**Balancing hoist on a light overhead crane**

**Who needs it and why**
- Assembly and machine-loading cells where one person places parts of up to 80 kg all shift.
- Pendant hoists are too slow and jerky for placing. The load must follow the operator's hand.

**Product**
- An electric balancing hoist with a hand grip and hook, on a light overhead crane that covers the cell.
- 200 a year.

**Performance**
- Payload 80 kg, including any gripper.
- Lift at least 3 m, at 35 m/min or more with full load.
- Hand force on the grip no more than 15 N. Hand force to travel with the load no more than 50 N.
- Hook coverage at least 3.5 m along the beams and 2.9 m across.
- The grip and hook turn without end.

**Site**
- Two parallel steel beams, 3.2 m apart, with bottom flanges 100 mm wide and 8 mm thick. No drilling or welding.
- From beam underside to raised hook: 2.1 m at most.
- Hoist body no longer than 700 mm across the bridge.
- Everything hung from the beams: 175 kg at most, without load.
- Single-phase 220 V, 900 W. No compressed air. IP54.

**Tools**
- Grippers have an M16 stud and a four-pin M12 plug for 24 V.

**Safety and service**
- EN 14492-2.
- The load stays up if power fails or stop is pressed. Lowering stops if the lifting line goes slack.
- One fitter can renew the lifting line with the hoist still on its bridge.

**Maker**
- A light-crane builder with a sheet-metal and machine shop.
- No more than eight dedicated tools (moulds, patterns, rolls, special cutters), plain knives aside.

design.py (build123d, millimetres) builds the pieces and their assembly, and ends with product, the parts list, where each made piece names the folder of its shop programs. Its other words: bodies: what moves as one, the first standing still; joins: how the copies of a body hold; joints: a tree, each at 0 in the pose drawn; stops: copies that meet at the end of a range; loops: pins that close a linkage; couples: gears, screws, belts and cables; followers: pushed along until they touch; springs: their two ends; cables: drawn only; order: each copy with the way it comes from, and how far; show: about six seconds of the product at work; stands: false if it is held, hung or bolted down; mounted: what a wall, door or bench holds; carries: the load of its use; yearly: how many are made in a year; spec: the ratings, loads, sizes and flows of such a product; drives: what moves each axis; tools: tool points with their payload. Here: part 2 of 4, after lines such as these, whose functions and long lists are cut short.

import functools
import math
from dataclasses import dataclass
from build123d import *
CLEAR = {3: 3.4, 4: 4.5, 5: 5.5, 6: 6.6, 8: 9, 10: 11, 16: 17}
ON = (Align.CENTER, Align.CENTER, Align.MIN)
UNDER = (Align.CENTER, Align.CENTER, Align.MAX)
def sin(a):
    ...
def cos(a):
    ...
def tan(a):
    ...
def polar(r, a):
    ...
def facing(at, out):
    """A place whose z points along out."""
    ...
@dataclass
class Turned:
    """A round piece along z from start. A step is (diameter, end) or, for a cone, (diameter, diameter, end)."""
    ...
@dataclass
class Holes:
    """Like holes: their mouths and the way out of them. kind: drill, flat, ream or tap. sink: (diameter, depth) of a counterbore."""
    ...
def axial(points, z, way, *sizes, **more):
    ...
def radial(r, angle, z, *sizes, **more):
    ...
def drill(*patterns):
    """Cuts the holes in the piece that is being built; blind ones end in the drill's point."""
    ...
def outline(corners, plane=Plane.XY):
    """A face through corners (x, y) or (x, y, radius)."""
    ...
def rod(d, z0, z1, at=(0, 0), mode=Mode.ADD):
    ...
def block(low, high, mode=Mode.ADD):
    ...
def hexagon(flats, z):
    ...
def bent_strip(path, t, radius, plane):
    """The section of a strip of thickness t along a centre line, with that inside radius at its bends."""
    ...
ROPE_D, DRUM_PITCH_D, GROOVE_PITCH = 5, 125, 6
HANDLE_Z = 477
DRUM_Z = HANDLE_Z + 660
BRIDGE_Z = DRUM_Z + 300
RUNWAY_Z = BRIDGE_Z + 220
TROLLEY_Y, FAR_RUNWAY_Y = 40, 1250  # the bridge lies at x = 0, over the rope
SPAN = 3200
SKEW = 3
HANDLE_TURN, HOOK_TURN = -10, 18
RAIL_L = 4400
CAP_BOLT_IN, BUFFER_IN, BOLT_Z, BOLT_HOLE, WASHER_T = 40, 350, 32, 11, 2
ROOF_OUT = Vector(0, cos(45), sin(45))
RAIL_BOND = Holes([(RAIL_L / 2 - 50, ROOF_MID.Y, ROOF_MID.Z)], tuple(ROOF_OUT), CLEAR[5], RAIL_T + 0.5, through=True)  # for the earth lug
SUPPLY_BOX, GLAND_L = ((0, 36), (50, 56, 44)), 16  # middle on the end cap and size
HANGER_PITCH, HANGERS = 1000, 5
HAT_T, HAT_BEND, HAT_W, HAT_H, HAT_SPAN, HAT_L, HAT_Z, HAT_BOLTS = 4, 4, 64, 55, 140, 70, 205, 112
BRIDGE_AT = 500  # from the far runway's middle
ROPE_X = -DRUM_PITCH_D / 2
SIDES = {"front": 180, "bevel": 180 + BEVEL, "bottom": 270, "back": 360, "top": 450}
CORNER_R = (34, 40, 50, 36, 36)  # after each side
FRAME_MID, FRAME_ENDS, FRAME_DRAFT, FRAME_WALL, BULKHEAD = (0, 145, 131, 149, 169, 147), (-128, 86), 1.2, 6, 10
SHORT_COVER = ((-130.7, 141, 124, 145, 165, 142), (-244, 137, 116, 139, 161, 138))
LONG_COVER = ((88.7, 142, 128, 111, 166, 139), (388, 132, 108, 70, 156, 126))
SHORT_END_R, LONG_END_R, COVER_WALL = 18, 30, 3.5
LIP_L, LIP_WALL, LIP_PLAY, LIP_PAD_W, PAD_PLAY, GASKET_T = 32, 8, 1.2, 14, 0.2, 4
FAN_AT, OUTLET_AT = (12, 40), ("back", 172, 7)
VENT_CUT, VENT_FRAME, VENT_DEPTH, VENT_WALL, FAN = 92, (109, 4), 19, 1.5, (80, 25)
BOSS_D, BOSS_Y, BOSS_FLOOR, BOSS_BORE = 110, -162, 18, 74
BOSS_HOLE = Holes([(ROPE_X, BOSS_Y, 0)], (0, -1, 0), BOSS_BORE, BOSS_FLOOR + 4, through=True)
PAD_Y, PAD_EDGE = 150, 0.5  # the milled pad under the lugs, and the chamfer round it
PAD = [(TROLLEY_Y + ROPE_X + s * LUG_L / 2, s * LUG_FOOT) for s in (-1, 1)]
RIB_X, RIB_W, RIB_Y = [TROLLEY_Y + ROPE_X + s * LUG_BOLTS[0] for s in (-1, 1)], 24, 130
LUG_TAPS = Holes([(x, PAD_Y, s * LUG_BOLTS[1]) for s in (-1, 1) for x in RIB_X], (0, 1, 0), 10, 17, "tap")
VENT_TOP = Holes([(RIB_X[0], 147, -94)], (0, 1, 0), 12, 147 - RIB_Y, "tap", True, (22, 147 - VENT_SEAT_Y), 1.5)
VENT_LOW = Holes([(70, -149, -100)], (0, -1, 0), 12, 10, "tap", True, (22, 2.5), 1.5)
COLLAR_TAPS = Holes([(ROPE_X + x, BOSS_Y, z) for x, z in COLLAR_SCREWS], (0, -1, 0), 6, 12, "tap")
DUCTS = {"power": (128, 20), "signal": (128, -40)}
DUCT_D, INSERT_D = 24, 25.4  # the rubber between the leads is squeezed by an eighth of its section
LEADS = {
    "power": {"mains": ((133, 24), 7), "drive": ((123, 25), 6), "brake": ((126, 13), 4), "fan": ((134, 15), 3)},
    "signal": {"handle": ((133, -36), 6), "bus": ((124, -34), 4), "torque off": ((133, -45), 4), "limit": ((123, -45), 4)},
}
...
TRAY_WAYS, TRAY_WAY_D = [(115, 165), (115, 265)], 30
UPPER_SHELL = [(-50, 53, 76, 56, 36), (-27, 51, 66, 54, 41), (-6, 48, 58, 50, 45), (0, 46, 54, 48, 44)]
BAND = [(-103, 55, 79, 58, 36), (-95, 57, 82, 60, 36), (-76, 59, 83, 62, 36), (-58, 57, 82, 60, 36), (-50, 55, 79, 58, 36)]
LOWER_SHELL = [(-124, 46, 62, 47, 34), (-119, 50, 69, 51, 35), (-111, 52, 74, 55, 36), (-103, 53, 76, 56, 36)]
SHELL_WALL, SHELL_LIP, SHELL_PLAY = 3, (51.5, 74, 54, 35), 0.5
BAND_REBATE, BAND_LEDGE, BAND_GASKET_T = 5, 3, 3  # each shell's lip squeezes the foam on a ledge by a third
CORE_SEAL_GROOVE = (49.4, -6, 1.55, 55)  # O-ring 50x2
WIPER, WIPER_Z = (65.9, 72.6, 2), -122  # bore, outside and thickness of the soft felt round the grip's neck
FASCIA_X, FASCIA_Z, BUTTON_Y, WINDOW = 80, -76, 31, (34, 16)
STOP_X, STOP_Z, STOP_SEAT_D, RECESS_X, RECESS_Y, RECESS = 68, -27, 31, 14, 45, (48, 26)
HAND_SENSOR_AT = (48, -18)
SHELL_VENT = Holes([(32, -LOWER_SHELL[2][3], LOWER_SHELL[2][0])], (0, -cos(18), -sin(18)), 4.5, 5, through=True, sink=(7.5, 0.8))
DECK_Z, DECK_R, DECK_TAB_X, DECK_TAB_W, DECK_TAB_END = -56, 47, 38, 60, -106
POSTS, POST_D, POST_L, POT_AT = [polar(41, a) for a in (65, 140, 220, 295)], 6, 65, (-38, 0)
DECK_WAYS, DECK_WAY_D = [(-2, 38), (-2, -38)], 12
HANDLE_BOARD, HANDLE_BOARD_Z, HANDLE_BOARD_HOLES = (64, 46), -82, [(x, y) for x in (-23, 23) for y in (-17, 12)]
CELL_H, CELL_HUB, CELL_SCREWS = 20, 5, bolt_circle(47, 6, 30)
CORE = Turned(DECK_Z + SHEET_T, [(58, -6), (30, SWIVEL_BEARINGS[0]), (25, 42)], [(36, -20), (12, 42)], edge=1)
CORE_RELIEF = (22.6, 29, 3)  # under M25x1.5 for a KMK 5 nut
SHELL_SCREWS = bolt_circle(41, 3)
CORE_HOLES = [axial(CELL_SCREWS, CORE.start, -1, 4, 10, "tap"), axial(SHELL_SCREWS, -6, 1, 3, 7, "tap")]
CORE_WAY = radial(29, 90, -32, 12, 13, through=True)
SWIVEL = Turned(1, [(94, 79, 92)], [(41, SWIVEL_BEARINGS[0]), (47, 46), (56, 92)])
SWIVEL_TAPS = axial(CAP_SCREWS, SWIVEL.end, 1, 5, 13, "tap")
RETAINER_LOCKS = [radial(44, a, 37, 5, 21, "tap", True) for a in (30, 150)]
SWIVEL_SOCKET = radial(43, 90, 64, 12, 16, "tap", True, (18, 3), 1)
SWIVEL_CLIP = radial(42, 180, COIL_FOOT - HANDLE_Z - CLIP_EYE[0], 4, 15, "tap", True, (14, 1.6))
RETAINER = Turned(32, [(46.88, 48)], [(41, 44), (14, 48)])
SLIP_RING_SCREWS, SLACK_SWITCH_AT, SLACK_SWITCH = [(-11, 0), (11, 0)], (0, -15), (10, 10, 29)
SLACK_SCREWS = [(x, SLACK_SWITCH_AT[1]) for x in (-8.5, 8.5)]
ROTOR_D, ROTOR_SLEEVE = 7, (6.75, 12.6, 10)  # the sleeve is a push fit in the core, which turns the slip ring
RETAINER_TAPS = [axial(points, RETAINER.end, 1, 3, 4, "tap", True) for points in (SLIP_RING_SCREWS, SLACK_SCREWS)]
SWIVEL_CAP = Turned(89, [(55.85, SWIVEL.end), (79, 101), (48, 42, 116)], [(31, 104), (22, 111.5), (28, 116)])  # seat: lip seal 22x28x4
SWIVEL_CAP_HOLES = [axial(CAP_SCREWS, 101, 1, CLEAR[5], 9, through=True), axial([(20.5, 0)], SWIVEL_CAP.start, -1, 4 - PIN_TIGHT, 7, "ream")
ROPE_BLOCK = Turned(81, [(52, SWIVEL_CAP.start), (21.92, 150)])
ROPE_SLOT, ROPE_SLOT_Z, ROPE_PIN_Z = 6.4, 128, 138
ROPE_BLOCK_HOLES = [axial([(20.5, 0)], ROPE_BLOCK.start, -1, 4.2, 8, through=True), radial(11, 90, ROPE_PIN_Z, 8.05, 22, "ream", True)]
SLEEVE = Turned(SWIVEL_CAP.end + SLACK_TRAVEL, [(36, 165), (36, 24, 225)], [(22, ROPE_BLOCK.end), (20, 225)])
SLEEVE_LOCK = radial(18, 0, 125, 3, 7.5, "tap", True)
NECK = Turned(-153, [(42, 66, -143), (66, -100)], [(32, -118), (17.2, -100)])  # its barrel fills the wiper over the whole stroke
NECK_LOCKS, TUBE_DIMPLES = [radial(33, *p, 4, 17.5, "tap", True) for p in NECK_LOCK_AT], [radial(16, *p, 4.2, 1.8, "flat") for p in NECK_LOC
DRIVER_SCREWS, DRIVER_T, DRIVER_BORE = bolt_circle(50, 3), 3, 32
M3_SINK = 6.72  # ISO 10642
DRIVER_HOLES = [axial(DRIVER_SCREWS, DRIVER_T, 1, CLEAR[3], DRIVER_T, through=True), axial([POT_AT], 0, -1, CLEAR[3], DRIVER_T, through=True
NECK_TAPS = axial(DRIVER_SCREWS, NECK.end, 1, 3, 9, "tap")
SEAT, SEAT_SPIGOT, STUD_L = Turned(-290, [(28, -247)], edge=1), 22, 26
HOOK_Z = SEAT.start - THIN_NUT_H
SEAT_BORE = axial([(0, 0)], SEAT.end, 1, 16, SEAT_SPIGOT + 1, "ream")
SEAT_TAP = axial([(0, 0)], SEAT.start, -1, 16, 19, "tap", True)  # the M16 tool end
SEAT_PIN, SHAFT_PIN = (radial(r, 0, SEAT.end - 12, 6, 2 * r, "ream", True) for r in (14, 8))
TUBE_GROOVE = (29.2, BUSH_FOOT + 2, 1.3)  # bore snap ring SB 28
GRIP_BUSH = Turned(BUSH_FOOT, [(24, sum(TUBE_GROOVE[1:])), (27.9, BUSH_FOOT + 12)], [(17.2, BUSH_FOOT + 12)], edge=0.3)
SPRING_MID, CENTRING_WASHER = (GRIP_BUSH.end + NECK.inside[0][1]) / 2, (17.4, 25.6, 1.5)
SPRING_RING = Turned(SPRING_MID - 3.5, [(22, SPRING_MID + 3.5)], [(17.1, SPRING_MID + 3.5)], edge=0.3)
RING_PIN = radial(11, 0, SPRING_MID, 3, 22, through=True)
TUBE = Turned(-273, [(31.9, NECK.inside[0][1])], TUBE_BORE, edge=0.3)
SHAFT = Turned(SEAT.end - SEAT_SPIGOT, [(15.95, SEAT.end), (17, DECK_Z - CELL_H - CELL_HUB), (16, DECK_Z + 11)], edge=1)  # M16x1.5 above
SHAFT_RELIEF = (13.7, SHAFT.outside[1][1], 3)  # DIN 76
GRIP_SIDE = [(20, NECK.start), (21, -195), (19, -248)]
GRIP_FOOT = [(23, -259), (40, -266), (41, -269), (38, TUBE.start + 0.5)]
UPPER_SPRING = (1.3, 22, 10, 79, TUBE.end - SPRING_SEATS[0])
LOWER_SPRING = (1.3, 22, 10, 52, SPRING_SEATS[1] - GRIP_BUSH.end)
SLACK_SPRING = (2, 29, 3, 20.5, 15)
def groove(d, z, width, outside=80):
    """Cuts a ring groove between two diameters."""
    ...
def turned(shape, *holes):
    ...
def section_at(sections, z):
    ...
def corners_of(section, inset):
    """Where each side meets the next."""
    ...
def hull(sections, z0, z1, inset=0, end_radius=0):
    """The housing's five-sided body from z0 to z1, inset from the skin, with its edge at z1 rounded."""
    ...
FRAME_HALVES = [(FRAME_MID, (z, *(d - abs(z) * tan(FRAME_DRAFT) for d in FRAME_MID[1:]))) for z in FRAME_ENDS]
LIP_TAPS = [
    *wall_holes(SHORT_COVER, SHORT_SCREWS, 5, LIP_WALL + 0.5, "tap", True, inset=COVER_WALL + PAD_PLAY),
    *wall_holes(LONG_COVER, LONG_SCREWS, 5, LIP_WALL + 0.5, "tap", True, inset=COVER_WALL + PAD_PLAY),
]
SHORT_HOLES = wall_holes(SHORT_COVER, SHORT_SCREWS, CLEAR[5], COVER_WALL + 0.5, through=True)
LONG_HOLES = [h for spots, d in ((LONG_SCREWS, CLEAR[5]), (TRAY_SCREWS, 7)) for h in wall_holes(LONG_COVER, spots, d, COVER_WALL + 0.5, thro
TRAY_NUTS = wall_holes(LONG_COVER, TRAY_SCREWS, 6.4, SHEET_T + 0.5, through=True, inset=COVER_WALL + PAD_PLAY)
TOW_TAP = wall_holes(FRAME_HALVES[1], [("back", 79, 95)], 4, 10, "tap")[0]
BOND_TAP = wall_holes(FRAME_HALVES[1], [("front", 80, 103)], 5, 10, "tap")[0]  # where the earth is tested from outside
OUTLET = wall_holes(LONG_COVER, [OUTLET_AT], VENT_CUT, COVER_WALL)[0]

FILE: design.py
def rope_boss(d, y):
    with BuildPart() as part:
        with BuildSketch(Plane.ZX.offset(y)):
            with Locations((0, ROPE_X)):
                Circle(d / 2)
        extrude(amount=-y - 20)
    return part.part


def lip_pads(cover, z, tip, stock=0):
    """Drafted strips along a lip, one under each screw."""
    strips = []
    for holes in LIP_TAPS:
        (x, y, at), (u, v, _) = holes.mouths[0], holes.out
        if at * z > 0:
            root = Plane((x, y, z), (u, v, 0), (0, 0, tip - z))
            strips.append(Solid.extrude_taper(Face.make_rect(12, LIP_PAD_W + 2, root), (0, 0, tip - z), 2))
    return [strip & hull(cover, z, tip, COVER_WALL + PAD_PLAY - stock) for strip in strips]


@functools.cache
def frame_outside():
    """The casting's skin, with the lips that the covers sit on."""
    with BuildPart() as part:
        for half, cover, z, way in zip(FRAME_HALVES, (SHORT_COVER, LONG_COVER), FRAME_ENDS, (-1, 1)):
            add(hull(half, 0, z))
            tip = section_at(cover, z + way * LIP_L)
            add(hull(cover, z, tip[0], COVER_WALL + LIP_PLAY))
            add(lip_pads(cover, z, tip[0]))
            hollow = (tip, (z, *(d - 1 for d in tip[1:])))
            add(hull(hollow, tip[0], z, COVER_WALL + LIP_WALL - 1.5), mode=Mode.SUBTRACT)
        add(rope_boss(BOSS_D, BOSS_Y))
    return part.part


@functools.cache
def frame_room():
    """The cored room for the drum, less the two ribs that take the lug's bolts"""
    with BuildPart() as part:
        for half, z, way in zip(FRAME_HALVES, FRAME_ENDS, (-1, 1)):
            add(hull(half, 0, z - way * BULKHEAD, FRAME_WALL, 4))
        add(rope_boss(BOSS_D - 16, BOSS_Y + BOSS_FLOOR + 3))
        for x in RIB_X:
            rib = [(x - RIB_W / 2, RIB_Y, 4), (x + RIB_W / 2, RIB_Y, 4), (x + RIB_W, PAD_Y), (x - RIB_W, PAD_Y)]
            extrude(outline(rib), 150, both=True, mode=Mode.SUBTRACT)
    return part.part


def lug_pad(top):
    """The pad under the suspension lugs; its sides have the casting's draft."""
    (x0, z0), (x1, z1) = PAD
    lean = [(z, (z1 - abs(z)) * tan(FRAME_DRAFT)) for z in (z0, 0, z1)]
    with BuildPart() as part:
        corners = [(z, x0 - more) for z, more in lean] + [(z, x1 + more) for z, more in lean[::-1]]
        extrude(outline(corners, Plane.ZX.offset(top)), 142 - top)
    return part.part


def make_centre_frame():
    with BuildPart() as part:
        add(frame_outside())
        add(lug_pad(PAD_Y))
        chamfer(part.faces().sort_by(Axis.Y)[-1].edges(), PAD_EDGE)
        add(frame_room(), mode=Mode.SUBTRACT)
        for way, z, bore in PILOTS:
            with Locations(facing((0, 0, z), (0, 0, way))):
                CounterSinkHole(bore / 2, bore / 2 + PILOT_LEAD_IN, BULKHEAD + 1, 90)
        drill(BOSS_HOLE, SHIELD_TAPS, MOUNT_TAPS, ROD_HOLES, LIMIT_TAP, TRAY_TAPS, SOCKET_TAPS, RESISTOR_TAPS, FRAME_EARTH, *DUCT_HOLES)
        drill(LUG_TAPS, VENT_TOP, VENT_LOW, COLLAR_TAPS, BOND_TAP, TOW_TAP, *LIP_TAPS)
    return part.part


def cover_bodies(sections, end_radius):
    """A cover's skin and the room in it."""
    (z0, *_), (z1, *_) = sections
    return hull(sections, z0, z1, 0, end_radius), hull(sections, z0, z1 - math.copysign(COVER_WALL, z1), COVER_WALL, end_radius - COVER_WALL)


def vent_windows():
    """The drafted cut-outs: the fan's is drawn inward with the core, the outlet's backward with a slide."""
    fan = Plane((*FAN_AT, LONG_COVER[1][0]), (1, 0, 0), (0, 0, 1))
    outlet = Plane(OUTLET.mouths[0], (0, 0, 1), (-1, 0, 0)).offset(COVER_WALL)
    windows = []
    for plane, before, past in ((fan, 5, 0), (outlet, 65, 4)):
        side = VENT_CUT + 2 * before * tan(1)
        windows.append(Solid.extrude_taper(Face.make_rect(side, side, plane.offset(-before)), plane.z_dir * (before + past), 1))
    return windows


def cover(sections, end_radius, holes, windows=()):
    skin, room = cover_bodies(sections, end_radius)
    with BuildPart() as part:
        add(skin)
        add([room, *windows], mode=Mode.SUBTRACT)
        drill(*holes)
    return part.part


def make_short_cover():
    return cover(SHORT_COVER, SHORT_END_R, SHORT_HOLES)


def make_long_cover():
    return cover(LONG_COVER, LONG_END_R, LONG_HOLES, vent_windows())


def gasket(section):
    """Foam under a cover's rim, squeezed by a third."""
    with BuildPart() as part:
        for inset, mode in ((-0.5, Mode.ADD), (COVER_WALL, Mode.SUBTRACT)):
            extrude(outline([(p.X, p.Y, r - inset) for p, r in zip(corners_of(section, inset), CORNER_R)]), GASKET_T, mode=mode)
    return part.part


def make_short_gasket():
    return gasket(SHORT_COVER[0])


def make_long_gasket():
    return gasket(LONG_COVER[0])


def exit_oval(size, z, play=0):
    with BuildSketch(Plane((-EXIT_WALK / 2, 0, z))) as oval:
        SlotOverall(*(side + play for side in size))
    return oval.sketch


def make_collar():
    with BuildPart() as part:
        revolve(COLLAR.section(), Axis.Z)
        extrude(exit_oval(EXIT_BUSH, EXIT_Z[0], EXIT_PLAY), COLLAR.end - EXIT_Z[0], mode=Mode.SUBTRACT)
        extrude(exit_oval(EXIT_MOUTH, COLLAR.start), EXIT_Z[0] - COLLAR.start, mode=Mode.SUBTRACT)
        drill(COLLAR_HOLES, *COLLAR_LOCK, COIL_CLIP)
    return part.part


def exit_slot():
    with BuildSketch(Plane((-EXIT_WALK / 2, 0, EXIT_Z[0]))) as slot:
        RectangleRounded(*EXIT_SLOT)
    return slot.sketch


def make_exit_bush():
    low, high = EXIT_Z
    with BuildPart() as part:
        extrude(exit_oval(EXIT_BUSH, low), high - low)
        extrude(exit_slot(), high - low, mode=Mode.SUBTRACT)
        fillet(part.faces().sort_by(Axis.Z)[0].inner_wires()[0].edges(), EXIT_FLARE)
        drill(BUSH_DIMPLE, EXIT_PINS)
    return part.part


def make_rope_roller_inner_ring():
    d, width = ROPE_ROLLER_HUB
    return turned(Turned(-width / 2, [(d, width / 2)], [(ROPE_ROLLER[0], width / 2)], 0.2))


def make_rope_roller_outer_ring():
    _, d, width = ROPE_ROLLER
    with BuildPart() as part:
        revolve(Turned(-width / 2, [(d, width / 2)], [(ROPE_ROLLER_HUB[0] + 0.06, width / 2)], 0.3).section(), Axis.Z)
        Torus(ROPE_ROLLER_ROOT / 2 + 3, 3, mode=Mode.SUBTRACT)
    return part.part


def unit_screws(middle, size):
    """The two tapped holes under an electrical unit."""
    return [(middle[0] + s * (size[0] / 2 - 10), middle[1] + s * (size[1] / 2 - 10)) for s in (-1, 1)]


PANEL_SCREWS = [p for unit in PANEL_UNITS.values() for p in unit_screws(*unit)]
CONTROLLER_POSTS = [(CONTROLLER_AT[0] + x, CONTROLLER_AT[1] + y) for x, y in CONTROLLER_HOLES]


def make_panel():
    holes = [(PANEL_POSTS, CLEAR[5]), (PANEL_SCREWS, CLEAR[4]), (CONTROLLER_POSTS, 4.2), ([EARTH_AT], 6.4), ([*DUCTS.values(), *LIMIT_AT], TRAY_WAY_D)]
    with BuildPart() as part:
        extrude(outline(PANEL_SHAPE), SHEET_T)
        drill(*(axial(points, SHEET_T, 1, d, SHEET_T, through=True) for points, d in holes))
    return part.part


def tray_side(side):
    """The frame of a side flange: z along it, x outward from its outer face, y up."""
    k, way = list(SIDES).index(side) + 1, cos(SIDES[side])
    a, b = (Vector(way * (section_at(LONG_COVER, z)[k] - COVER_WALL - PAD_PLAY), 0, z) for z in (TRAY_SIDE_FROM, TRAY_END))
    a, b = (a, b) if way > 0 else (b, a)
    return Plane(a, Vector(0, 1, 0).cross(b - a), b - a), (b - a).length


def tray_floor():
    """The flat part of the tray as (z, x), up to where its bends start."""
    bend = SHEET_T + SHEET_BEND
    (front, front_l), (back, back_l) = tray_side("front"), tray_side("back")
    rim = [plane.from_local_coords((-bend, 0, s)) for plane, s in ((back, 0), (back, back_l), (front, 0), (front, front_l))]
    (a, b), (c, d), root, notch = *TRAY_EARS, FRAME_ENDS[1] + bend, MOTOR_Z + 12
    return [(p.Z, p.X) for p in rim] + [(TRAY_SIDE_FROM, a), (root, a), (root, b), (notch, b), (notch, c), (root, c), (root, d), (TRAY_SIDE_FROM, d)]


def tray_flanges():
    """The frame and the length of each flange: two sides and two ears."""
    return [tray_side("front"), tray_side("back"), *((Plane((a, 0, FRAME_ENDS[1]), (0, 0, -1), (1, 0, 0)), b - a) for a, b in TRAY_EARS)]


TRAY_FLOOR_HOLES = [
    Holes([(x, TRAY_Y, z) for x, z in points], (0, -1, 0), d, SHEET_T, through=True)
    for points, d in (([p for unit in TRAY_UNITS.values() for p in unit_screws(*unit)], CLEAR[4]), (TRAY_WAYS, TRAY_WAY_D))
]


def make_tray():
    flange = [(-SHEET_T - SHEET_BEND - 1, TRAY_Y + SHEET_T / 2), (-SHEET_T / 2, TRAY_Y + SHEET_T / 2), (-SHEET_T / 2, TRAY_TOP)]
    with BuildPart() as part:
        extrude(outline(tray_floor(), Plane.ZX.offset(TRAY_Y)), SHEET_T)
        for plane, length in tray_flanges():
            extrude(bent_strip(flange, SHEET_T, SHEET_BEND, plane), length)
        drill(*TRAY_FLOOR_HOLES, *TRAY_NUTS, TRAY_EAR_HOLES)
    return part.part


def board(size, holes):
    with BuildPart() as part:
        with BuildSketch():
            Rectangle(*size)
            with Locations(*holes):
                Circle(1.6, mode=Mode.SUBTRACT)
        extrude(amount=1.6)
    return part.part


def make_controller_board():
    return board(CONTROLLER, CONTROLLER_HOLES)


# ================================================================ Reducer and drum
def flank(teeth, tip, root, thinner, steps):
    """(radius, angle from the tooth's middle) along a 20 degree involute flank, from root to tip."""
    pitch = MODULE * teeth / 2
    base, low, high = pitch * cos(20), pitch - root * MODULE, pitch + tip * MODULE

    def angle(r):
        roll = math.acos(min(base / r, 1))
        return math.degrees((math.pi * MODULE / 2 - thinner) / (2 * pitch) + tan(20) - math.radians(20) - math.tan(roll) + roll)

    first = max(low, base)
    return [(r, angle(r)) for r in [low] * (low < base) + [first + (high - first) * k / steps for k in range(steps + 1)]]


def tooth_gaps(teeth, z):
    """The gaps of a spur gear that has a tooth on +x."""
    side = [(r, 180 / teeth - a) for r, a in flank(teeth, 1.3, 1.25, BACKLASH, 2)]
    left, right = ([(*polar(r, s * a), z) for r, a in side] for s in (1, -1))
    edges = [Edge.make_three_point_arc(*p[-3:]) for p in (left, right)] + [Edge.make_line(*p[:2]) for p in (left, right) if len(p) > 3]
    gap = Face(Wire(edges + [Edge.make_line(left[k], right[k]) for k in (0, -1)]))
    return [gap.rotate(Axis.Z, (k + 0.5) * 360 / teeth) for k in range(teeth)]


def ring_bore():
    """The outline of the ring gear's broach; the ring has a tooth on +x."""
    side = flank(RING_TEETH, 1.25, 1.05, -BACKLASH, 2)
    tooth = [(r, -a) for r, a in side] + side[::-1]
    return [polar(r, a + (k + 0.5) * 360 / RING_TEETH) for k in range(RING_TEETH) for r, a in tooth]


def gear(shape, teeth, z0, z1):
    with BuildPart() as part:
        revolve(shape.section(), Axis.Z)
        extrude(tooth_gaps(teeth, z0), z1 - z0, dir=(0, 0, 1), mode=Mode.SUBTRACT)
    return part.part


def make_key(shaft, middle, length):
    with BuildPart() as part:
        with BuildSketch(Plane.YZ.offset(shaft / 2 - KEY_SEAT)):
            with Locations((0, middle)):
                SlotOverall(length, KEY_W, rotation=90)
        extrude(amount=KEY_W)
    return part.part


def keyway(shape):
    block((0, -KEY_W / 2, shape.start), (shape.inside[0][0] / 2 + KEY_WAY, KEY_W / 2, shape.end), Mode.SUBTRACT)


def make_first_sun():
    with BuildPart() as part:
        add(gear(SUN_1, SUN_TEETH[0], *SUN_1_TEETH))
        groove(*SUN_1_NECK)
        add(make_key(*SUN_KEY), mode=Mode.SUBTRACT)
    return part.part


def make_second_sun():
    with BuildPart() as part:
        add(gear(SUN_2, SUN_TEETH[1], BUSH_Z[1], CARRIER.start))
        with BuildSketch(Plane.XY.offset(CARRIER.start)):
            Circle(10)
            RegularPolygon((SUN_HEX + SUN_TIGHT) / 2, 6, major_radius=False, mode=Mode.SUBTRACT)
        extrude(amount=10, mode=Mode.SUBTRACT)
    return part.part


def make_first_planet():
    return gear(PLANET[0], PLANET_TEETH[0], 0, BUSH_L[0])


def make_second_planet():
    return gear(PLANET[1], PLANET_TEETH[1], 0, BUSH_L[1])


def make_first_planet_pin():
    return turned(PLANET_PIN[0])


def make_second_planet_pin():
    return turned(PLANET_PIN[1])


def make_first_carrier():
    with BuildPart() as part:
        revolve(CARRIER.section(), Axis.Z)
        extrude(hexagon(SUN_HEX, CARRIER.start), 10, mode=Mode.SUBTRACT)
        drill(CARRIER_PINS)
    return part.part


def make_output_carrier():
    with BuildPart() as part:
        revolve(OUTPUT.section(), Axis.Z)
        add(make_key(*OUTPUT_KEY), mode=Mode.SUBTRACT)
        drill(*OUTPUT_HOLES, OUTPUT_TAP)
    return part.part


def make_ring_gear():
    with BuildPart() as part:
        revolve(RING.section(), Axis.Z)
        drill(*RING_HOLES)
        extrude(outline(ring_bore(), Plane.XY.offset(RING.start - 1)), RING.end - RING.start + 2, mode=Mode.SUBTRACT)
    return part.part


def make_reducer_nose():
    return turned(NOSE, NOSE_HOLES)


def make_reducer_mount():
    with BuildPart() as part:
        revolve(MOUNT.section(), Axis.Z)
        groove(*MOUNT_SEAL, MOUNT_BORE)
        drill(*MOUNT_BACK, *MOUNT_FRONT)
    return part.part


def make_coupling():
    with BuildPart() as part:
        revolve(COUPLING.section(), Axis.Z)
        keyway(COUPLING)
        drill(*COUPLING_TAPS)
    return part.part


def make_drum():
    with BuildPart() as turn:
        with BuildLine():
            Helix(GROOVE_PITCH, GROOVE_PITCH, GROOVE_CENTRE)
        with BuildSketch(Plane.XZ):
            with Locations((GROOVE_CENTRE, 0)):
                Circle(GROOVE_R)
        sweep(is_frenet=True)
    with BuildPart() as part:
        revolve(DRUM.section(), Axis.Z)
        for foot, way in LAND_ENDS:
            floor, wall, (run, rise) = RUN_OUT_D / 2, foot - way * GROOVE_PITCH, polar(GROOVE_PITCH, RUN_OUT_SLOPE)
            run_out = outline([(floor, wall), (floor, foot), (floor + rise, foot + way * run), (floor + rise, wall)], Plane.XZ)
            revolve(run_out, Axis.Z, mode=Mode.SUBTRACT)
        for z in range(*GROOVE_Z, GROOVE_PITCH):
            add(turn.part.moved(Location((0, 0, z), 180)), mode=Mode.SUBTRACT, clean=False)
        for y, z0, z1 in (ANCHOR_LAND, ANCHOR_BED):
            block((-40, -70, z0), (40, -y, z1), Mode.SUBTRACT)
        drill(DRUM_TAPS, ANCHOR_TAPS)
    return part.part


def make_rope_anchor():
    with BuildPart() as part:
        with Locations((0, -ANCHOR_LAND[0] - ANCHOR[1] / 2, ANCHOR_Z)):
            Box(*ANCHOR)
        with Locations(facing((0, ROPE_D / 2 - ANCHOR_LAND[0] - ANCHOR_GROOVE, GROOVE_Z[0]), (1, 0, 0))):
            Cylinder(ROPE_D / 2, ANCHOR[0], mode=Mode.SUBTRACT)
        with Locations(*ANCHOR_HOLES.places()):
            CounterSinkHole(CLEAR[5] / 2, M5_SINK / 2, ANCHOR[1], 90)
    return part.part


def make_drum_cover():
    with BuildPart() as part:
        revolve(DRUM_COVER.section(), Axis.Z)
        keyway(DRUM_COVER)
        drill(DRUM_COVER_HOLES)
    return part.part


def make_end_shield():
    with BuildPart() as part:
        revolve(SHIELD.section(), Axis.Z)
        groove(*SHIELD_GROOVE, 50)
        groove(*SHIELD_SEAL, SHIELD_BORE)
        drill(*SHIELD_HOLES)
    return part.part


def make_liner():
    with BuildPart() as part:
        revolve(LINER.section(), Axis.Z)
        for side, floor, z0, z1 in LINER_WINDOWS:
            with Locations(Location((*polar(floor, side), z0), side)):
                Box(80, 160, z1 - z0, align=(Align.MIN, Align.CENTER, Align.MIN), mode=Mode.SUBTRACT)
        drill(LINER_TAPS)
    return part.part


def make_guide_rod():
    with BuildPart() as part:
        revolve(GUIDE_ROD.section(), Axis.Z)
        groove(*GUIDE_ROD_RELIEF)
        drill(GUIDE_ROD_TOMMY)
    return part.part


def make_rope_guide():
    with BuildPart() as part:
        extrude(outline(GUIDE_SHAPE, Plane.XY.offset(GUIDE_Z[0])), GUIDE_Z[1] - GUIDE_Z[0])
        block((ROPE_X - GUIDE_FORK[0] / 2, -60, ROPE_OFF - GUIDE_FORK[1] / 2), (0, 0, ROPE_OFF + GUIDE_FORK[1] / 2), Mode.SUBTRACT)
        drill(GUIDE_BORES, *GUIDE_TARGETS, GUIDE_PINS)
    return part.part


# ================================================================ Handle
def head_section(z, back, front, half, nose, inset=0):
    back, front, half, nose = (v - inset for v in (back, front, half, nose))
    tail = min(back, half) - 2
    return outline([(front, -half, nose), (front, half, nose), (-back, half, tail), (-back, -half, tail)], Plane.XY.offset(z))


def head_body(rows, inset=0, z0=-200, z1=200):
    with BuildPart() as part:
        loft([head_section(*row, inset) for row in rows])
        if inset:
            block((-100, -100, z0), (100, 100, z1), Mode.INTERSECT)
    return part.part


def shell_lip(z):
    """The rim by which a shell sits in the band."""
    with BuildPart() as part:
        extrude(head_section(z, *SHELL_LIP), 3, both=True)
        extrude(head_section(z, *SHELL_LIP, 2.5), 3, both=True, mode=Mode.SUBTRACT)
    return part.part


def make_upper_shell():
    foot = UPPER_SHELL[0][0]
    with BuildPart() as room:
        add(head_body(UPPER_SHELL, SHELL_WALL, foot + 2, -6))
        for side in (-1, 1):
            with BuildSketch(Plane((RECESS_X, side * (RECESS_Y - SHELL_WALL), STOP_Z), (1, 0, 0), (0, side, 0))):
                RectangleRounded(RECESS[0] + 5, RECESS[1] + 5, 13)
            extrude(amount=30, mode=Mode.SUBTRACT)
        with BuildSketch(Plane((STOP_X - 9, 0, STOP_Z), z_dir=(1, 0, 0))):
            Circle(STOP_SEAT_D / 2 + SHELL_WALL)
        extrude(amount=30, mode=Mode.SUBTRACT)
    with BuildPart() as part:
        add(head_body(UPPER_SHELL))
        with BuildSketch(Plane((STOP_X, 0, STOP_Z), z_dir=(1, 0, 0))):
            Circle(14)
        extrude(amount=-8)
        add(room.part, mode=Mode.SUBTRACT)
        extrude(head_section(foot, *SHELL_LIP, 2), 2.5, mode=Mode.SUBTRACT)
        add(shell_lip(foot))
        for side in (-1, 1):
            with BuildSketch(Plane((RECESS_X, side * RECESS_Y, STOP_Z), (1, 0, 0), (0, side, 0))):
                RectangleRounded(*RECESS, 11)
            extrude(amount=30, mode=Mode.SUBTRACT)
        groove(*CORE_SEAL_GROOVE)
        drill(axial([(0, 0)], 0, 1, 30.6, 7, through=True, sink=(84, 3)), axial(SHELL_SCREWS, -3, 1, CLEAR[3], 4, through=True))
        drill(radial(STOP_X + 8, 0, STOP_Z, 16.3, 18, through=True, sink=(STOP_SEAT_D, 8)))
        drill(Holes([(RECESS_X, RECESS_Y, STOP_Z)], (0, 1, 0), 12.3, 4, through=True))
    return part.part

def make_band():
    low, high = BAND[0][0], BAND[-1][0]
    fascia = Plane((FASCIA_X, 0, FASCIA_Z), (0, 1, 0), (1, 0, 0))
    with BuildPart() as room:
        add(head_body(BAND, SHELL_WALL, low + BAND_REBATE + 2, high - BAND_REBATE - 2))
        split(bisect_by=fascia.offset(-SHELL_WALL), keep=Keep.BOTTOM)
    with BuildPart() as part:
        add(head_body(BAND))
        add(room.part, mode=Mode.SUBTRACT)
        extrude(head_section(low, *SHELL_LIP, BAND_LEDGE), high - low, mode=Mode.SUBTRACT)
        for z in (low, high):
            extrude(head_section(z, *SHELL_LIP, -SHELL_PLAY), BAND_REBATE, both=True, mode=Mode.SUBTRACT)
        with BuildSketch(fascia):
            RectangleRounded(90, 32, 10)
        extrude(amount=10, mode=Mode.SUBTRACT)
        with BuildSketch(fascia):
            RectangleRounded(*WINDOW, 1.5)
            with Locations((-BUTTON_Y, 0), (BUTTON_Y, 0)):
                Circle(6.15)
        extrude(amount=-SHELL_WALL - 1, mode=Mode.SUBTRACT)
    return part.part


def make_band_gasket():
    with BuildPart() as part:
        for inset, mode in ((0.1 - SHELL_PLAY, Mode.ADD), (BAND_LEDGE, Mode.SUBTRACT)):
            extrude(head_section(0, *SHELL_LIP, inset), BAND_GASKET_T, mode=mode)
    return part.part


def make_neck_wiper():
    return make_ring(*WIPER)


def make_lower_shell():
    low, high = LOWER_SHELL[0][0], LOWER_SHELL[-1][0]
    with BuildPart() as part:
        add(head_body(LOWER_SHELL))
        add(head_body(LOWER_SHELL, SHELL_WALL + 0.5, low + SHELL_WALL, high - 2), mode=Mode.SUBTRACT)
        extrude(head_section(high, *SHELL_LIP, 2), -2.5, mode=Mode.SUBTRACT)
        add(shell_lip(high))
        rod(WIPER[1] + 0.4, WIPER_Z, WIPER_Z + WIPER[2], mode=Mode.SUBTRACT)
        drill(axial([(0, 0)], low, -1, 67.5, 4, through=True), axial([HAND_SENSOR_AT], low, -1, 8.3, 4, through=True), SHELL_VENT)
        with Locations(*axial(POSTS, low, -1, 3, 3).places()):
            CounterSinkHole(CLEAR[3] / 2, M3_SINK / 2, SHELL_WALL + 0.1, 90)
    return part.part


def deck_plan():
    with BuildSketch() as plan:
        Circle(DECK_R)
        with Locations((DECK_TAB_X - 8, 0)):
            Rectangle(40, 100, align=(Align.MIN, Align.CENTER), mode=Mode.SUBTRACT)
        Circle(18, mode=Mode.SUBTRACT)
        for points, d in ((CELL_SCREWS, CLEAR[4]), (POSTS, CLEAR[3]), ([POT_AT], 8.2), (DECK_WAYS, DECK_WAY_D)):
            with Locations(*points):
                Circle(d / 2, mode=Mode.SUBTRACT)
    return plan.face()


DECK_TAB = [(DECK_TAB_X - 8, DECK_Z + SHEET_T / 2), (DECK_TAB_X - SHEET_T / 2, DECK_Z + SHEET_T / 2), (DECK_TAB_X - SHEET_T / 2, DECK_TAB_END)]
DECK_STANDOFFS = Holes([(DECK_TAB_X, x, HANDLE_BOARD_Z + y) for x, y in HANDLE_BOARD_HOLES], (1, 0, 0), 4.2, SHEET_T, through=True)


def make_deck():
    with BuildPart() as part:
        extrude(deck_plan().moved(Pos(0, 0, DECK_Z)), SHEET_T)
        extrude(bent_strip(DECK_TAB, SHEET_T, SHEET_BEND, Plane.XZ), DECK_TAB_W / 2, both=True)
        drill(DECK_STANDOFFS)
    return part.part


def make_handle_board():
    return board(HANDLE_BOARD, HANDLE_BOARD_HOLES)


def make_handle_core():
    with BuildPart() as part:
        revolve(CORE.section(), Axis.Z)
        groove(*CORE_RELIEF)
        drill(*CORE_HOLES, CORE_WAY)
    return part.part


def make_swivel_housing():
    return turned(SWIVEL, SWIVEL_TAPS, *RETAINER_LOCKS, SWIVEL_SOCKET, SWIVEL_CLIP)


def make_bearing_retainer():
    return turned(RETAINER, *RETAINER_TAPS)


def make_swivel_cap():
    return turned(SWIVEL_CAP, *SWIVEL_CAP_HOLES)


def make_rope_block():
    with BuildPart() as part:
        revolve(ROPE_BLOCK.section(), Axis.Z)
        block((-15, -ROPE_SLOT / 2, ROPE_SLOT_Z), (15, ROPE_SLOT / 2, ROPE_BLOCK.end), Mode.SUBTRACT)
        drill(*ROPE_BLOCK_HOLES)
    return part.part


def make_rope_sleeve():
    return turned(SLEEVE, SLEEVE_LOCK)


def make_load_shaft():
    with BuildPart() as part:
        revolve(SHAFT.section(), Axis.Z)
        groove(*SHAFT_RELIEF)
        drill(RING_PIN, SHAFT_PIN)
    return part.part


def make_spring_ring():
    return turned(SPRING_RING, RING_PIN)


def make_centring_washer():
    return make_ring(*CENTRING_WASHER)


def make_grip_neck():
    return turned(NECK, *NECK_LOCKS, NECK_TAPS)


def make_driving_collar():
    """Moves the potentiometer; its notches run on two posts and keep the grip from turning"""
    with BuildPart() as part:
        with BuildSketch():
            Circle(43)
            Polygon((0, 0), polar(70, 140), polar(70, 220), align=None, mode=Mode.INTERSECT)
            Circle(32)
            Circle(DRIVER_BORE / 2, mode=Mode.SUBTRACT)
            with Locations(*POSTS[1:3]):
                Circle(POST_D / 2 + 0.3, mode=Mode.SUBTRACT)
        extrude(amount=DRIVER_T)
        with Locations(*(place for holes in DRIVER_HOLES for place in holes.places())):
            CounterSinkHole(CLEAR[3] / 2, M3_SINK / 2, DRIVER_T, 90)
    return part.part


def make_grip_tube():
    with BuildPart() as part:
        revolve(TUBE.section(), Axis.Z)
        groove(*TUBE_GROOVE, 20)
        drill(*TUBE_DIMPLES)
    return part.part


def make_grip_bush():
    return turned(GRIP_BUSH)


def make_grip(bore=TUBE.outside[0][0] / 2):
    with BuildPart() as part:
        with BuildSketch(Plane.XZ):
            with BuildLine():
                ThreePointArc(*GRIP_SIDE)
                TangentArc(GRIP_SIDE[-1], GRIP_FOOT[0], tangent=(0, -1))
                Line(*GRIP_FOOT[:2])
                ThreePointArc(*GRIP_FOOT[1:])
                Polyline(GRIP_FOOT[-1], (bore, GRIP_FOOT[-1][1]), (bore, NECK.start), GRIP_SIDE[0])
            make_face()
        revolve(axis=Axis.Z)
    return part.part


def make_hook_seat():
    return turned(SEAT, SEAT_BORE, SEAT_TAP, SEAT_PIN)


def make_ring(bore, d, width, edge=0):
    return turned(Turned(0, [(d, width)], [(bore, width)], edge))


def coil_spring(wire, d, coils, free, fitted):
    return make_ring(d - 2 * wire, d, fitted)


def make_upper_spring():
    return coil_spring(*UPPER_SPRING)


def make_lower_spring():
    return coil_spring(*LOWER_SPRING)


def make_slack_spring():
    return coil_spring(*SLACK_SPRING)


# ================================================================ Bought lifting gear: z = 0 under the hook's lock nut
EYE_Z, LINK_Z, LINK_HALF, HOOK_EYE_Z, LATCH_AT = -33, -66.5, 27.5, -97.5, (0, -9, -115)
# Along the hook: y, z, half depth, half thickness
HOOK_ROWS = [(1, -110, 5, 4), (9, -121, 7, 5.5), (19, -136, 8.5, 6.5), (21, -152, 9, 7), (13, -165, 9, 7), (0, -169, 9, 7), (-14, -164, 8, 6.5), (-22, -151, 6, 5.5), (-26, -136, 3, 3.5)]


def make_swivel_stud():
    return turned(Turned(-17, [(22, -12), (13, -5.8), (16, STUD_L)], edge=0.3))


def make_swivel_eye():
    with BuildPart() as part:
        revolve(Turned(-27, [(24, 34, -19), (34, -6)], edge=1.5).section(), Axis.Z)
        with Locations(Location((0, 0, EYE_Z), (0, 90, 0))):
            Cylinder(10.5, 40, mode=Mode.SUBTRACT)
            Torus(15, 5)
        revolve(Turned(-17.1, [(22.1, -12), (13.1, -5)], edge=0).section(), Axis.Z, mode=Mode.SUBTRACT)
    return part.part


def make_connecting_link():
    bow, width = 9.5, 16.5
    with BuildSketch(Plane.XZ.shift_origin((0, 0, LINK_Z))) as plan:
        with Locations((0, LINK_HALF - bow), (0, bow - LINK_HALF)):
            Circle(bow)
        Circle(width)
        lean = math.degrees(math.asin((width - bow) / (LINK_HALF - bow)))
        (x0, y0), (x1, y1) = polar(width, lean), polar(bow, lean)
        for turn in (0, 180):
            Polygon((x0, y0), (x1, y1 + LINK_HALF - bow), (-x1, y1 + LINK_HALF - bow), (-x0, y0), align=None, rotation=turn)
    path = plan.sketch.wire()
    with BuildPart() as part:
        with BuildSketch(Plane(path @ 0, z_dir=path % 0)):
            Circle(4)
        sweep(path=path)
        with Locations(Location((0, 0, LINK_Z), (0, 90, 0))):
            Cylinder(3, 45)
            Cylinder(4.5, 14)
            with Locations((0, 0, -16), (0, 0, 16)):
                Cylinder(6.5, 10)
    return part.part


def make_hook():
    spine = Edge.make_spline([Vector(0, y, z) for y, z, *_ in HOOK_ROWS])
    with BuildPart() as part:
        for y, z, depth, thickness in HOOK_ROWS:
            with BuildSketch(Plane((0, y, z), (1, 0, 0), spine.tangent_at(Vector(0, y, z)))):
                Ellipse(thickness, depth + 0.6)
        loft()
        with Locations(Location((0, 0, HOOK_EYE_Z), (0, 90, 0))):
            Torus(12, 4.5)
        with BuildSketch(Plane.YZ):
            SlotCenterPoint((-4, LATCH_AT[2] + 1), LATCH_AT[1:], 8)
        extrude(amount=3, both=True)
        with Locations(Location(LATCH_AT, (0, 90, 0))):
            Cylinder(1.5, 15)
    return part.part


def make_latch():
    """A pressed channel, along -y from its rivet."""
    with BuildPart() as part:
        extrude(outline([(3.5, -3, 2), (3.5, 5.5, 1), (-26, 5.5), (-26, 3)], Plane.YZ), 6, both=True)
        block((-5, -30, -5), (5, 5, 4.5), Mode.SUBTRACT)
        block((-5, -3, 0), (5, 5, 6), Mode.SUBTRACT)
        drill(Holes([(6, 0, 0)], (1, 0, 0), 3.1, 12, through=True))
    return part.part


def coil_point(turns):
    """The coiled cable hangs open at the top and gathered at the foot, where its last turn opens again for the clip."""
    share = turns / (COIL_TURNS + 0.25)
    drop = 0.6 * share + 0.37 * (1 - (1 - share) ** 4) + 0.03 * share**24
    return Vector(*polar(COIL_R, 90 + 360 * turns), (COIL_TOP - COIL_FOOT) * (1 - drop))


def make_coiled_cable():
    spine = Edge.make_spline([coil_point(k / 12) for k in range(12 * COIL_TURNS + 4)])
    lengths = 2 * COIL_TURNS
    with BuildPart() as part:
        with BuildSketch(Plane(spine @ 0, z_dir=spine % 0)):
            Circle(COIL_D / 2)
        sweep(path=Wire([spine.trim(k / lengths, (k + 1) / lengths) for k in range(lengths)]), is_frenet=True)
    return part.part


# ================================================================ Standard parts
CAP_HEAD = {3: (5.5, 2.5), 4: (7, 3), 5: (8.5, 4), 6: (10, 5), 8: (13, 6)}  # head, key
HEX_HEAD = {5: 3.5, 10: 6.4}
BUTTON_KEY = {3: 2, 4: 2.5, 5: 3, 6: 4, 8: 5}


def make_screw(kind, d, length):
    with BuildPart() as part:
        revolve(Turned(-length, [(d - 2 * min(0.6, 0.12 * d), d, min(0.6, 0.12 * d) - length), (d, 0)], edge=0).section(), Axis.Z)
        top, key = 0, d / 2
        if kind == "ISO4762":
            revolve(Turned(0, [(CAP_HEAD[d][0], 0.9 * d), (CAP_HEAD[d][0], 0.9 * CAP_HEAD[d][0], d)], edge=0).section(), Axis.Z)
            top, key = d, CAP_HEAD[d][1]
        elif kind == "ISO7380":
            revolve(Turned(0, [(1.9 * d, 0.08 * d), (1.9 * d, 1.7 * d, 0.22 * d), (1.7 * d, 0.85 * d, 0.55 * d)], edge=0).section(), Axis.Z)
            top, key = 0.55 * d, BUTTON_KEY[d]
        elif kind == "ISO10642":
            Cone(d / 2, 1.12 * d, 0.62 * d, align=UNDER)
            key = BUTTON_KEY[d]
        elif kind == "ISO4017":
            extrude(hexagon(1.6 * d, 0), HEX_HEAD[d])
        if kind not in ("ISO4017", "ROD"):
            extrude(hexagon(key, top), -0.4 * d, mode=Mode.SUBTRACT)
    return part.part


def make_nut(d, flats, height):
    with BuildPart() as part:
        extrude(hexagon(flats, 0), height)
        rod(d, 0, height, mode=Mode.SUBTRACT)
    return part.part


def make_locking_nut(d, flats, height, top):
    with BuildPart() as part:
        add(make_nut(d, flats, height))
        revolve(Turned(height, [(0.94 * flats, top - 0.11 * d), (0.94 * flats, 0.8 * flats, top)], [(d, top)], 0).section(), Axis.Z)
    return part.part


def make_o_ring(bore, cord):
    with BuildPart() as part:
        Torus((bore + cord) / 2, cord / 2)
    return part.part


def make_guide_pin():
    with BuildPart() as part:
        rod(GUIDE_PINS.d, 0, GUIDE_PIN_L)
        fillet(part.edges().sort_by(Axis.Z)[-1], GUIDE_PINS.d / 2 - 0.1)
    return part.part


def make_dowel(d, length):
    return turned(Turned(0, [(d, length)], edge=d / 10))


def make_clip(bore, d, t, mouth):
    with BuildPart() as part:
        add(make_ring(bore, d, t))
        block((0, -mouth / 2, 0), (d, mouth / 2, t), Mode.SUBTRACT)
    return part.part


def make_inner_ring(bore, d, width):
    land, race = (bore + share * (d - bore) for share in RACE)
    return turned(Turned(0, [(land, width / 3), (race, 2 * width / 3), (land, width)], [(bore, width)], 0.3))


def make_outer_ring(bore, d, width):
    land, (seal, balls) = d - RACE[0] * (d - bore), (bore + share * (d - bore) + 0.06 for share in RACE)
    inside = [(land, 0.4), (seal, width / 3 + 0.03), (balls, 2 * width / 3 - 0.03), (seal, width - 0.4), (land, width)]
    return turned(Turned(0, [(d, width)], inside, 0.3))


def make_clinch_nut():
    return turned(Turned(-0.9, [(6.4, 0), (8.7, 2)], [(5, 2)], 0))


def make_panel_post():
    with BuildPart() as part:
        extrude(hexagon(8, 0), PANEL_POST_L)
        rod(5, -8, 0)
        rod(5, PANEL_POST_L - 10, PANEL_POST_L, mode=Mode.SUBTRACT)
    return part.part


def make_lock_nut():
    with BuildPart() as part:
        revolve(Turned(0, [(32, 38, 2), (38, 9)], [(25, 9)], 0.3).section(), Axis.Z)
        with PolarLocations(19, 4):
            Box(4, 5, 20, mode=Mode.SUBTRACT)
    return part.part


# ================================================================ Bought units
BRAKE_Z = MOTOR_Z + MOTOR_STACK[0]
ENCODER_Z = BRAKE_Z + MOTOR_STACK[1]
MOTOR_PLUGS = {"motor": BRAKE_Z - 25, "brake": BRAKE_Z + 20, "encoder": ENCODER_Z + 14}
MOTOR_PLUG_X = 58


def motor_barrel(z0, z1, plug):
    with BuildPart() as part:
        block((-MOTOR_W / 2, -MOTOR_W / 2, z0), (MOTOR_W / 2, MOTOR_W / 2, z1))
        with BuildSketch(Plane.XY.offset(z0)):
            with GridLocations(MOTOR_W, MOTOR_W, 2, 2):
                RectangleRounded(30, 30, 6.5)
        extrude(amount=z1 - z0, mode=Mode.SUBTRACT)
        block((MOTOR_W / 2, -9, MOTOR_PLUGS[plug] - 10), (MOTOR_PLUG_X, 9, MOTOR_PLUGS[plug] + 10))
    return part.part


def make_motor_stator():
    with BuildPart() as part:
        with BuildSketch(Plane.XY.offset(MOTOR_Z)):
            RectangleRounded(MOTOR_W, MOTOR_W, 6)
        extrude(amount=8)
        add(motor_barrel(MOTOR_Z + 8, BRAKE_Z, "motor"))
        revolve(Turned(MOTOR_Z - 3, [(69.98, MOTOR_Z + 1)]).section(), Axis.Z)
        rod(19.1, MOTOR_Z - 3, BRAKE_Z, mode=Mode.SUBTRACT)
        rod(43, MOTOR_Z + 19.9, BRAKE_Z - 19.9, mode=Mode.SUBTRACT)
        drill(axial(MOTOR_SCREWS, MOTOR_Z + 8, 1, CLEAR[6], 8, through=True))
    return part.part


def make_motor_rotor():
    with BuildPart() as part:
        revolve(Turned(MOTOR_Z - 35, [(18.98, MOTOR_Z + 20), (42, BRAKE_Z - 20), (18.98, BRAKE_Z + 8), (58, BRAKE_Z + 13), (9, ENCODER_Z + 12)]).section(), Axis.Z)
        add(make_key(*MOTOR_KEY), mode=Mode.SUBTRACT)
    return part.part


def make_motor_brake():
    with BuildPart() as part:
        add(motor_barrel(BRAKE_Z, ENCODER_Z, "brake"))
        rod(20, BRAKE_Z, ENCODER_Z, mode=Mode.SUBTRACT)
        rod(60, BRAKE_Z + 7.7, BRAKE_Z + 13.3, mode=Mode.SUBTRACT)
    return part.part


def make_motor_encoder():
    with BuildPart() as part:
        add(motor_barrel(ENCODER_Z, ENCODER_Z + MOTOR_STACK[2], "encoder"))
        rod(10, ENCODER_Z, ENCODER_Z + 13, mode=Mode.SUBTRACT)
    return part.part


def plug_on(unit, lead):
    """The foot of a unit's plug, in the actuator."""
    u, v = UNIT_PLUGS[unit][lead]
    if unit in TRAY_UNITS:
        return Plane((TRAY_UNITS[unit][1][0] / 2, u, v), (0, 0, 1), (1, 0, 0)).location
    return Plane((u, v, PANEL_Z - PANEL_UNITS[unit][1][2]), (1, 0, 0), (0, 0, -1)).location


def keyed_plug():
    """A socket with its latched plug in it."""
    with BuildPart() as part:
        Box(14, 12, 3, align=ON)
        Box(11, 9, PLUG_H, align=ON)
        block((-1.5, 0, 0), (1.5, 6, PLUG_H - 2))
    return part.part


def make_unit(name, place):
    """A cased electrical unit, screwed from below, with its sockets; the drive stands on the fins of its heat sink."""
    w, d, h = size = unit_size(name)
    with BuildPart() as part:
        with BuildSketch():
            RectangleRounded(w, d, 3)
        extrude(amount=h)
        if name in TRAY_UNITS:
            with GridLocations(0, 8, 1, 16):
                Box(w, 6, DRIVE_FIN_H, align=ON, mode=Mode.SUBTRACT)
        else:
            with Locations(*[(0, s * d / 2, z) for s in (-1, 1) for z in range(8, h - 4, 6)]):
                Box(w - 16, 6, 3, mode=Mode.SUBTRACT)
        add([place.inverse() * ACTUATOR * plug_on(name, lead) * keyed_plug() for lead in UNIT_PLUGS[name]])
        drill(axial(unit_screws((0, 0), size), 0, -1, 4, 8, "flat"))
    return part.part


def make_braking_resistor():
    (length, width, height), (tab, t) = RESISTOR, RESISTOR_TAB
    with BuildPart() as part:
        with Locations((*RESISTOR_AT, FRAME_ENDS[1])):
            Box(length, width, t, align=ON)
            Box(length - 2 * tab, width, height, align=ON)
        with Locations(*RESISTOR_TAPS.places()):
            Cylinder(CLEAR[4] / 2, t, align=ON, mode=Mode.SUBTRACT)
    return part.part


def make_outlet_filter():
    """A louvred frame on a thin case, whose two barbs catch behind the cover's wall."""
    (frame, proud), case = VENT_FRAME, VENT_CUT - 0.4
    with BuildPart() as part:
        with BuildSketch():
            RectangleRounded(frame, frame, 5)
            with GridLocations(0, 11, 1, 8):
                Rectangle(84, 6, mode=Mode.SUBTRACT)
        extrude(amount=proud)
        Box(case, case, VENT_DEPTH, align=UNDER)
        Box(case - 2 * VENT_WALL, case - 2 * VENT_WALL, VENT_DEPTH - VENT_WALL, align=UNDER, mode=Mode.SUBTRACT)
        rod(FAN[0] - 4, -VENT_DEPTH, -VENT_WALL, mode=Mode.SUBTRACT)
        for s in (-1, 1):
            barb = [(s * case / 2, -COVER_WALL - 0.05), (s * (VENT_CUT / 2 + 0.6), -COVER_WALL - 0.05), (s * case / 2, -COVER_WALL - 4)]
            extrude(outline(barb, Plane.XZ), 10, both=True)
    return part.part


def make_filter_mat():
    side = VENT_CUT - 0.4 - 2 * VENT_WALL
    with BuildPart() as part:
        Box(side, side, 8, align=UNDER)
    return part.part


FAN_PLUG = Plane((-FAN[0] / 2, -25, -VENT_DEPTH - FAN[1] / 2), (0, 1, 0), (-1, 0, 0)).location


def make_filter_fan():
    side, depth = FAN
    with BuildPart() as part:
        add(make_outlet_filter())
        with BuildSketch(Plane.XY.offset(-VENT_DEPTH)):
            RectangleRounded(side, side, 4)
            Circle(side / 2 - 2, mode=Mode.SUBTRACT)
            Circle(16)
            with PolarLocations(27, 7):
                Rectangle(24, 2)
        extrude(amount=-depth)
        add(FAN_PLUG * keyed_plug())
    return part.part


def make_supply_box():
    """Glands below and above for the mains, and one at the side for the rail's earth lead."""
    w, d, h = size = SUPPLY_BOX[1]
    with BuildPart() as part:
        with BuildSketch():
            RectangleRounded(w, d, 4)
        extrude(amount=h)
        for x, y, gland in ((0, 1, 16), (0, -1, 16), (1, 0, 11)):
            with Locations(facing((x * w / 2, y * d / 2, h / 2), (x, y, 0))):
                Cylinder(gland / 2, GLAND_L, align=ON)
        drill(axial(unit_screws((0, 0), size), 0, -1, 4, 8, "flat"))
    return part.part


def make_limit_sensor():
    return turned(Turned(0, [(5, LIMIT_PLUNGER), (12, LIMIT_L)]))


def make_slack_sensor():
    """A block on a foot; it looks up, and its lead leaves at the side."""
    with BuildPart() as part:
        with Locations((*SLACK_SWITCH_AT, 0)):
            Box(24, SLACK_SWITCH[1], 2, align=ON)
            Box(*SLACK_SWITCH, align=ON)
        drill(axial(SLACK_SCREWS, 2, 1, CLEAR[3], 2, through=True))
    return part.part


def make_hand_sensor():
    return turned(Turned(-2, [(11, 0), (8, 12)], edge=0.3))


def make_socket(d, length):
    with BuildPart() as part:
        rod(d, -length, 12)
        extrude(hexagon(d + 3, 0), 3)
        rod(d - 3, 6, 12, mode=Mode.SUBTRACT)
        block((d / 2 - 2.5, -0.7, 6), (d / 2 - 1, 0.7, 11))
    return part.part


def plug_tail(d):
    """Where the cable leaves an angled plug."""
    return Vector(2.5 * d, 0, d + 8)


def make_plug(d):
    tail = plug_tail(d)
    with BuildPart() as part:
        revolve(Turned(3, [(d + 4, 14), (d + 2, tail.Z + d / 2 + 2)], edge=1).section(), Axis.Z)
        with Locations(Location((0, 0, tail.Z), (0, 90, 0))):
            Cone(d / 2, d / 2 - 1.5, tail.X, align=ON)
        rod(d, 3, 13, mode=Mode.SUBTRACT)
    return part.part


def make_breather():
    with BuildPart() as part:
        revolve(Turned(-8, [(12, 0), (13, 14), (20, 22), (20, 12, 26)], edge=0.3).section(), Axis.Z)
        extrude(hexagon(17, 0), 8)
        rod(5, -8, 19, mode=Mode.SUBTRACT)
        drill(radial(10, 0, 17, 3, 20, through=True))
    return part.part


def make_cable_clip():
    with BuildPart() as part:
        rod(12, 0, 3)
        extrude(outline([(4, 1.8), (13, 1.8), (13, 7), (7, 7), (5, 3), (4, 3)], Plane.XZ), 3, both=True)
        with Locations(Location(CLIP_EYE, (90, 0, 0))):
            Cylinder(5.5, 6)
            Cylinder(COIL_D / 2, 6, mode=Mode.SUBTRACT)
        rod(CLEAR[4], 0, 3, mode=Mode.SUBTRACT)
    return part.part


def make_grommet(hole):
    return turned(Turned(-1.5, [(hole + 4, 0), (hole, SHEET_T), (hole + 4, SHEET_T + 1.5)], [(hole - 3, SHEET_T + 1.5)]))


def make_sealing_plug():
    return turned(Turned(-3.5, [(ROD_HOLES.d + 1, 0), (12, 2)]))


def make_shell_vent():
    return turned(Turned(-3.5, [(SHELL_VENT.d + 0.6, 0), (7, 1)], edge=0.3))


def make_duct_seal(duct, end):
    """A rubber insert in one of the frame's two end walls. The plugs pass the open duct first; each lead is then laid in through a slit."""
    z = FRAME_ENDS[end] - end * BULKHEAD
    with BuildPart() as part:
        rod(INSERT_D, z, z + BULKHEAD, DUCTS[duct])
        for spot, d in list(LEADS[duct].values())[end:]:
            rod(d, z, z + BULKHEAD, spot, Mode.SUBTRACT)
            with Locations(Plane((*spot, z), Vector(spot) - Vector(DUCTS[duct]), (0, 0, 1))):
                Box(DUCT_D / 2, 0.1, BULKHEAD, align=(Align.MIN, Align.CENTER, Align.MIN), mode=Mode.SUBTRACT)
    return part.part


def make_earth_lug():
    with BuildPart() as part:
        rod(10, 0, EARTH_LUG_T)
        block((-2, -10, 0), (2, 0, EARTH_LUG_T))
        with Locations(facing((0, -8, 2.2), (0, -1, 0))):
            Cylinder(2, EARTH_LUG_L - 8, align=ON)
        rod(5.3, 0, EARTH_LUG_T, mode=Mode.SUBTRACT)
    return part.part


def make_rope_eye():
    with BuildPart() as part:
        extrude(outline([(-9, -9, 8), (9, -9, 8), (9, 7, 8), (4, 18), (-4, 18), (-9, 7, 8)], Plane.XZ), 3, both=True)
        revolve(Turned(14, [(9, 60), (9, 6.5, 66)]).section(), Axis.Z)
        drill(Holes([(0, 3, 0)], (0, 1, 0), 8.1, 6, through=True))
    return part.part


def make_load_cell():
    with BuildPart() as part:
        revolve(Turned(-CELL_H - CELL_HUB, [(26, -CELL_H), (58, 0)], [(16, 0)], 0.3).section(), Axis.Z)
        groove(30, -6, 6, 37)
        groove(30, -CELL_H, 6, 37)
        drill(axial(CELL_SCREWS, -CELL_H, -1, CLEAR[4], CELL_H, through=True, sink=(7.6, 5)))
    return part.part


def make_slip_ring_stator():
    with BuildPart() as part:
        with BuildSketch():
            SlotOverall(30, 16)
        extrude(amount=2)
        rod(14, 2, 20)
        rod(6.1, 0, 16, mode=Mode.SUBTRACT)
        drill(axial(SLIP_RING_SCREWS, 2, 1, CLEAR[3], 2, through=True))
    return part.part


def make_slip_ring_rotor():
    return turned(Turned(-16, [(ROTOR_D, -0.5), (6, 15)], edge=0.3))


def make_potentiometer():
    with BuildPart() as part:
        revolve(Turned(-10, [(8, 0), (12, 40)], edge=0.3).section(), Axis.Z)
        rod(5.1, -10, 36, mode=Mode.SUBTRACT)
    return part.part


def make_potentiometer_rod():
    return turned(Turned(0, [(5, 58)], edge=0.2), axial([(0, 0)], 0, -1, 3, 7, "flat"))


def make_stop_button():
    return turned(Turned(-34, [(15, -16), (16, 0), (22, 3), (15, 6), (28, 12), (28, 20, 15)]))


def make_push_button():
    return turned(Turned(-15, [(12, 0), (16, 14, 1.5), (10, 3)], edge=0.3))


def make_display():
    with BuildPart() as part:
        Box(WINDOW[0] + 8, WINDOW[1] + 8, 5, align=UNDER)
        with BuildSketch():
            RectangleRounded(WINDOW[0] - 0.6, WINDOW[1] - 0.6, 1.5)
        extrude(amount=2)
    return part.part


# ================================================================ Places
ACTUATOR = Plane((0, -ROPE_X, DRUM_Z), (0, 1, 0), (1, 0, 0)).location
EXIT = Pos(0, 0, DRUM_Z + BOSS_Y)
ROPE_ROLLERS = [EXIT * place for place in EXIT_PINS.places(-EXIT_BUSH[1] / 2)]
ROPE_END = Pos(0, 0, HANDLE_Z)
HANDLE = ROPE_END * Rot(0, 0, HANDLE_TURN)
HOOK = ROPE_END * Pos(0, 0, HOOK_Z) * Rot(0, 0, HOOK_TURN)
BRIDGE = Pos(0, FAR_RUNWAY_Y - SPAN / 2, BRIDGE_Z) * Rot(0, 0, 90)
TROLLEY_AT = [BRIDGE_AT, BRIDGE_AT + SPAN * sin(SKEW), TROLLEY_Y - BRIDGE.position.Y]
RAILS = [Pos(0, FAR_RUNWAY_Y - k * SPAN, RUNWAY_Z) * Rot(0, 0, -SKEW) * Pos(-TROLLEY_AT[k], 0, 0) for k in (0, 1)] + [BRIDGE]
RAIL_ENDS = [rail * Rot(0, 0, a) * Pos(RAIL_L / 2, 0, 0) for rail in RAILS for a in (0, 180)]
CAP_BOLTS, BRIDGE_STOPS = ([end * facing((-x, 0, BOLT_Z), (0, 1, 0)) for end in ends] for x, ends in ((CAP_BOLT_IN, RAIL_ENDS), (BUFFER_IN, RAIL_ENDS[4:])))
STOP_BLOCKS = [end * Pos(-CAP_BOLT_IN if k < 4 else -BUFFER_IN, 0, BOLT_Z) for k, end in enumerate(RAIL_ENDS)]
RAIL_BONDS = [rail * Plane(RAIL_BOND.mouths[0], ROOF_OUT.cross(Vector(1, 0, 0)), ROOF_OUT).location for rail in RAILS[::2]]
HANGER_PLACES = [rail * Pos((k - HANGERS // 2) * HANGER_PITCH, 0, 0) for rail in RAILS[:2] for k in range(HANGERS)]
BEAM_CLIPS = [place * Rot(0, 0, a) * Pos(0, HAT_BOLTS / 2, HAT_Z + HAT_H) for place in HANGER_PLACES for a in (0, 180)]
CLAMPS = HANGER_PLACES + [BRIDGE * Pos(s * SPAN / 2, 0, 0) for s in (1, -1)]
TROLLEYS = [rail * Pos(x, 0, 0) for rail, x in zip(RAILS, TROLLEY_AT)]
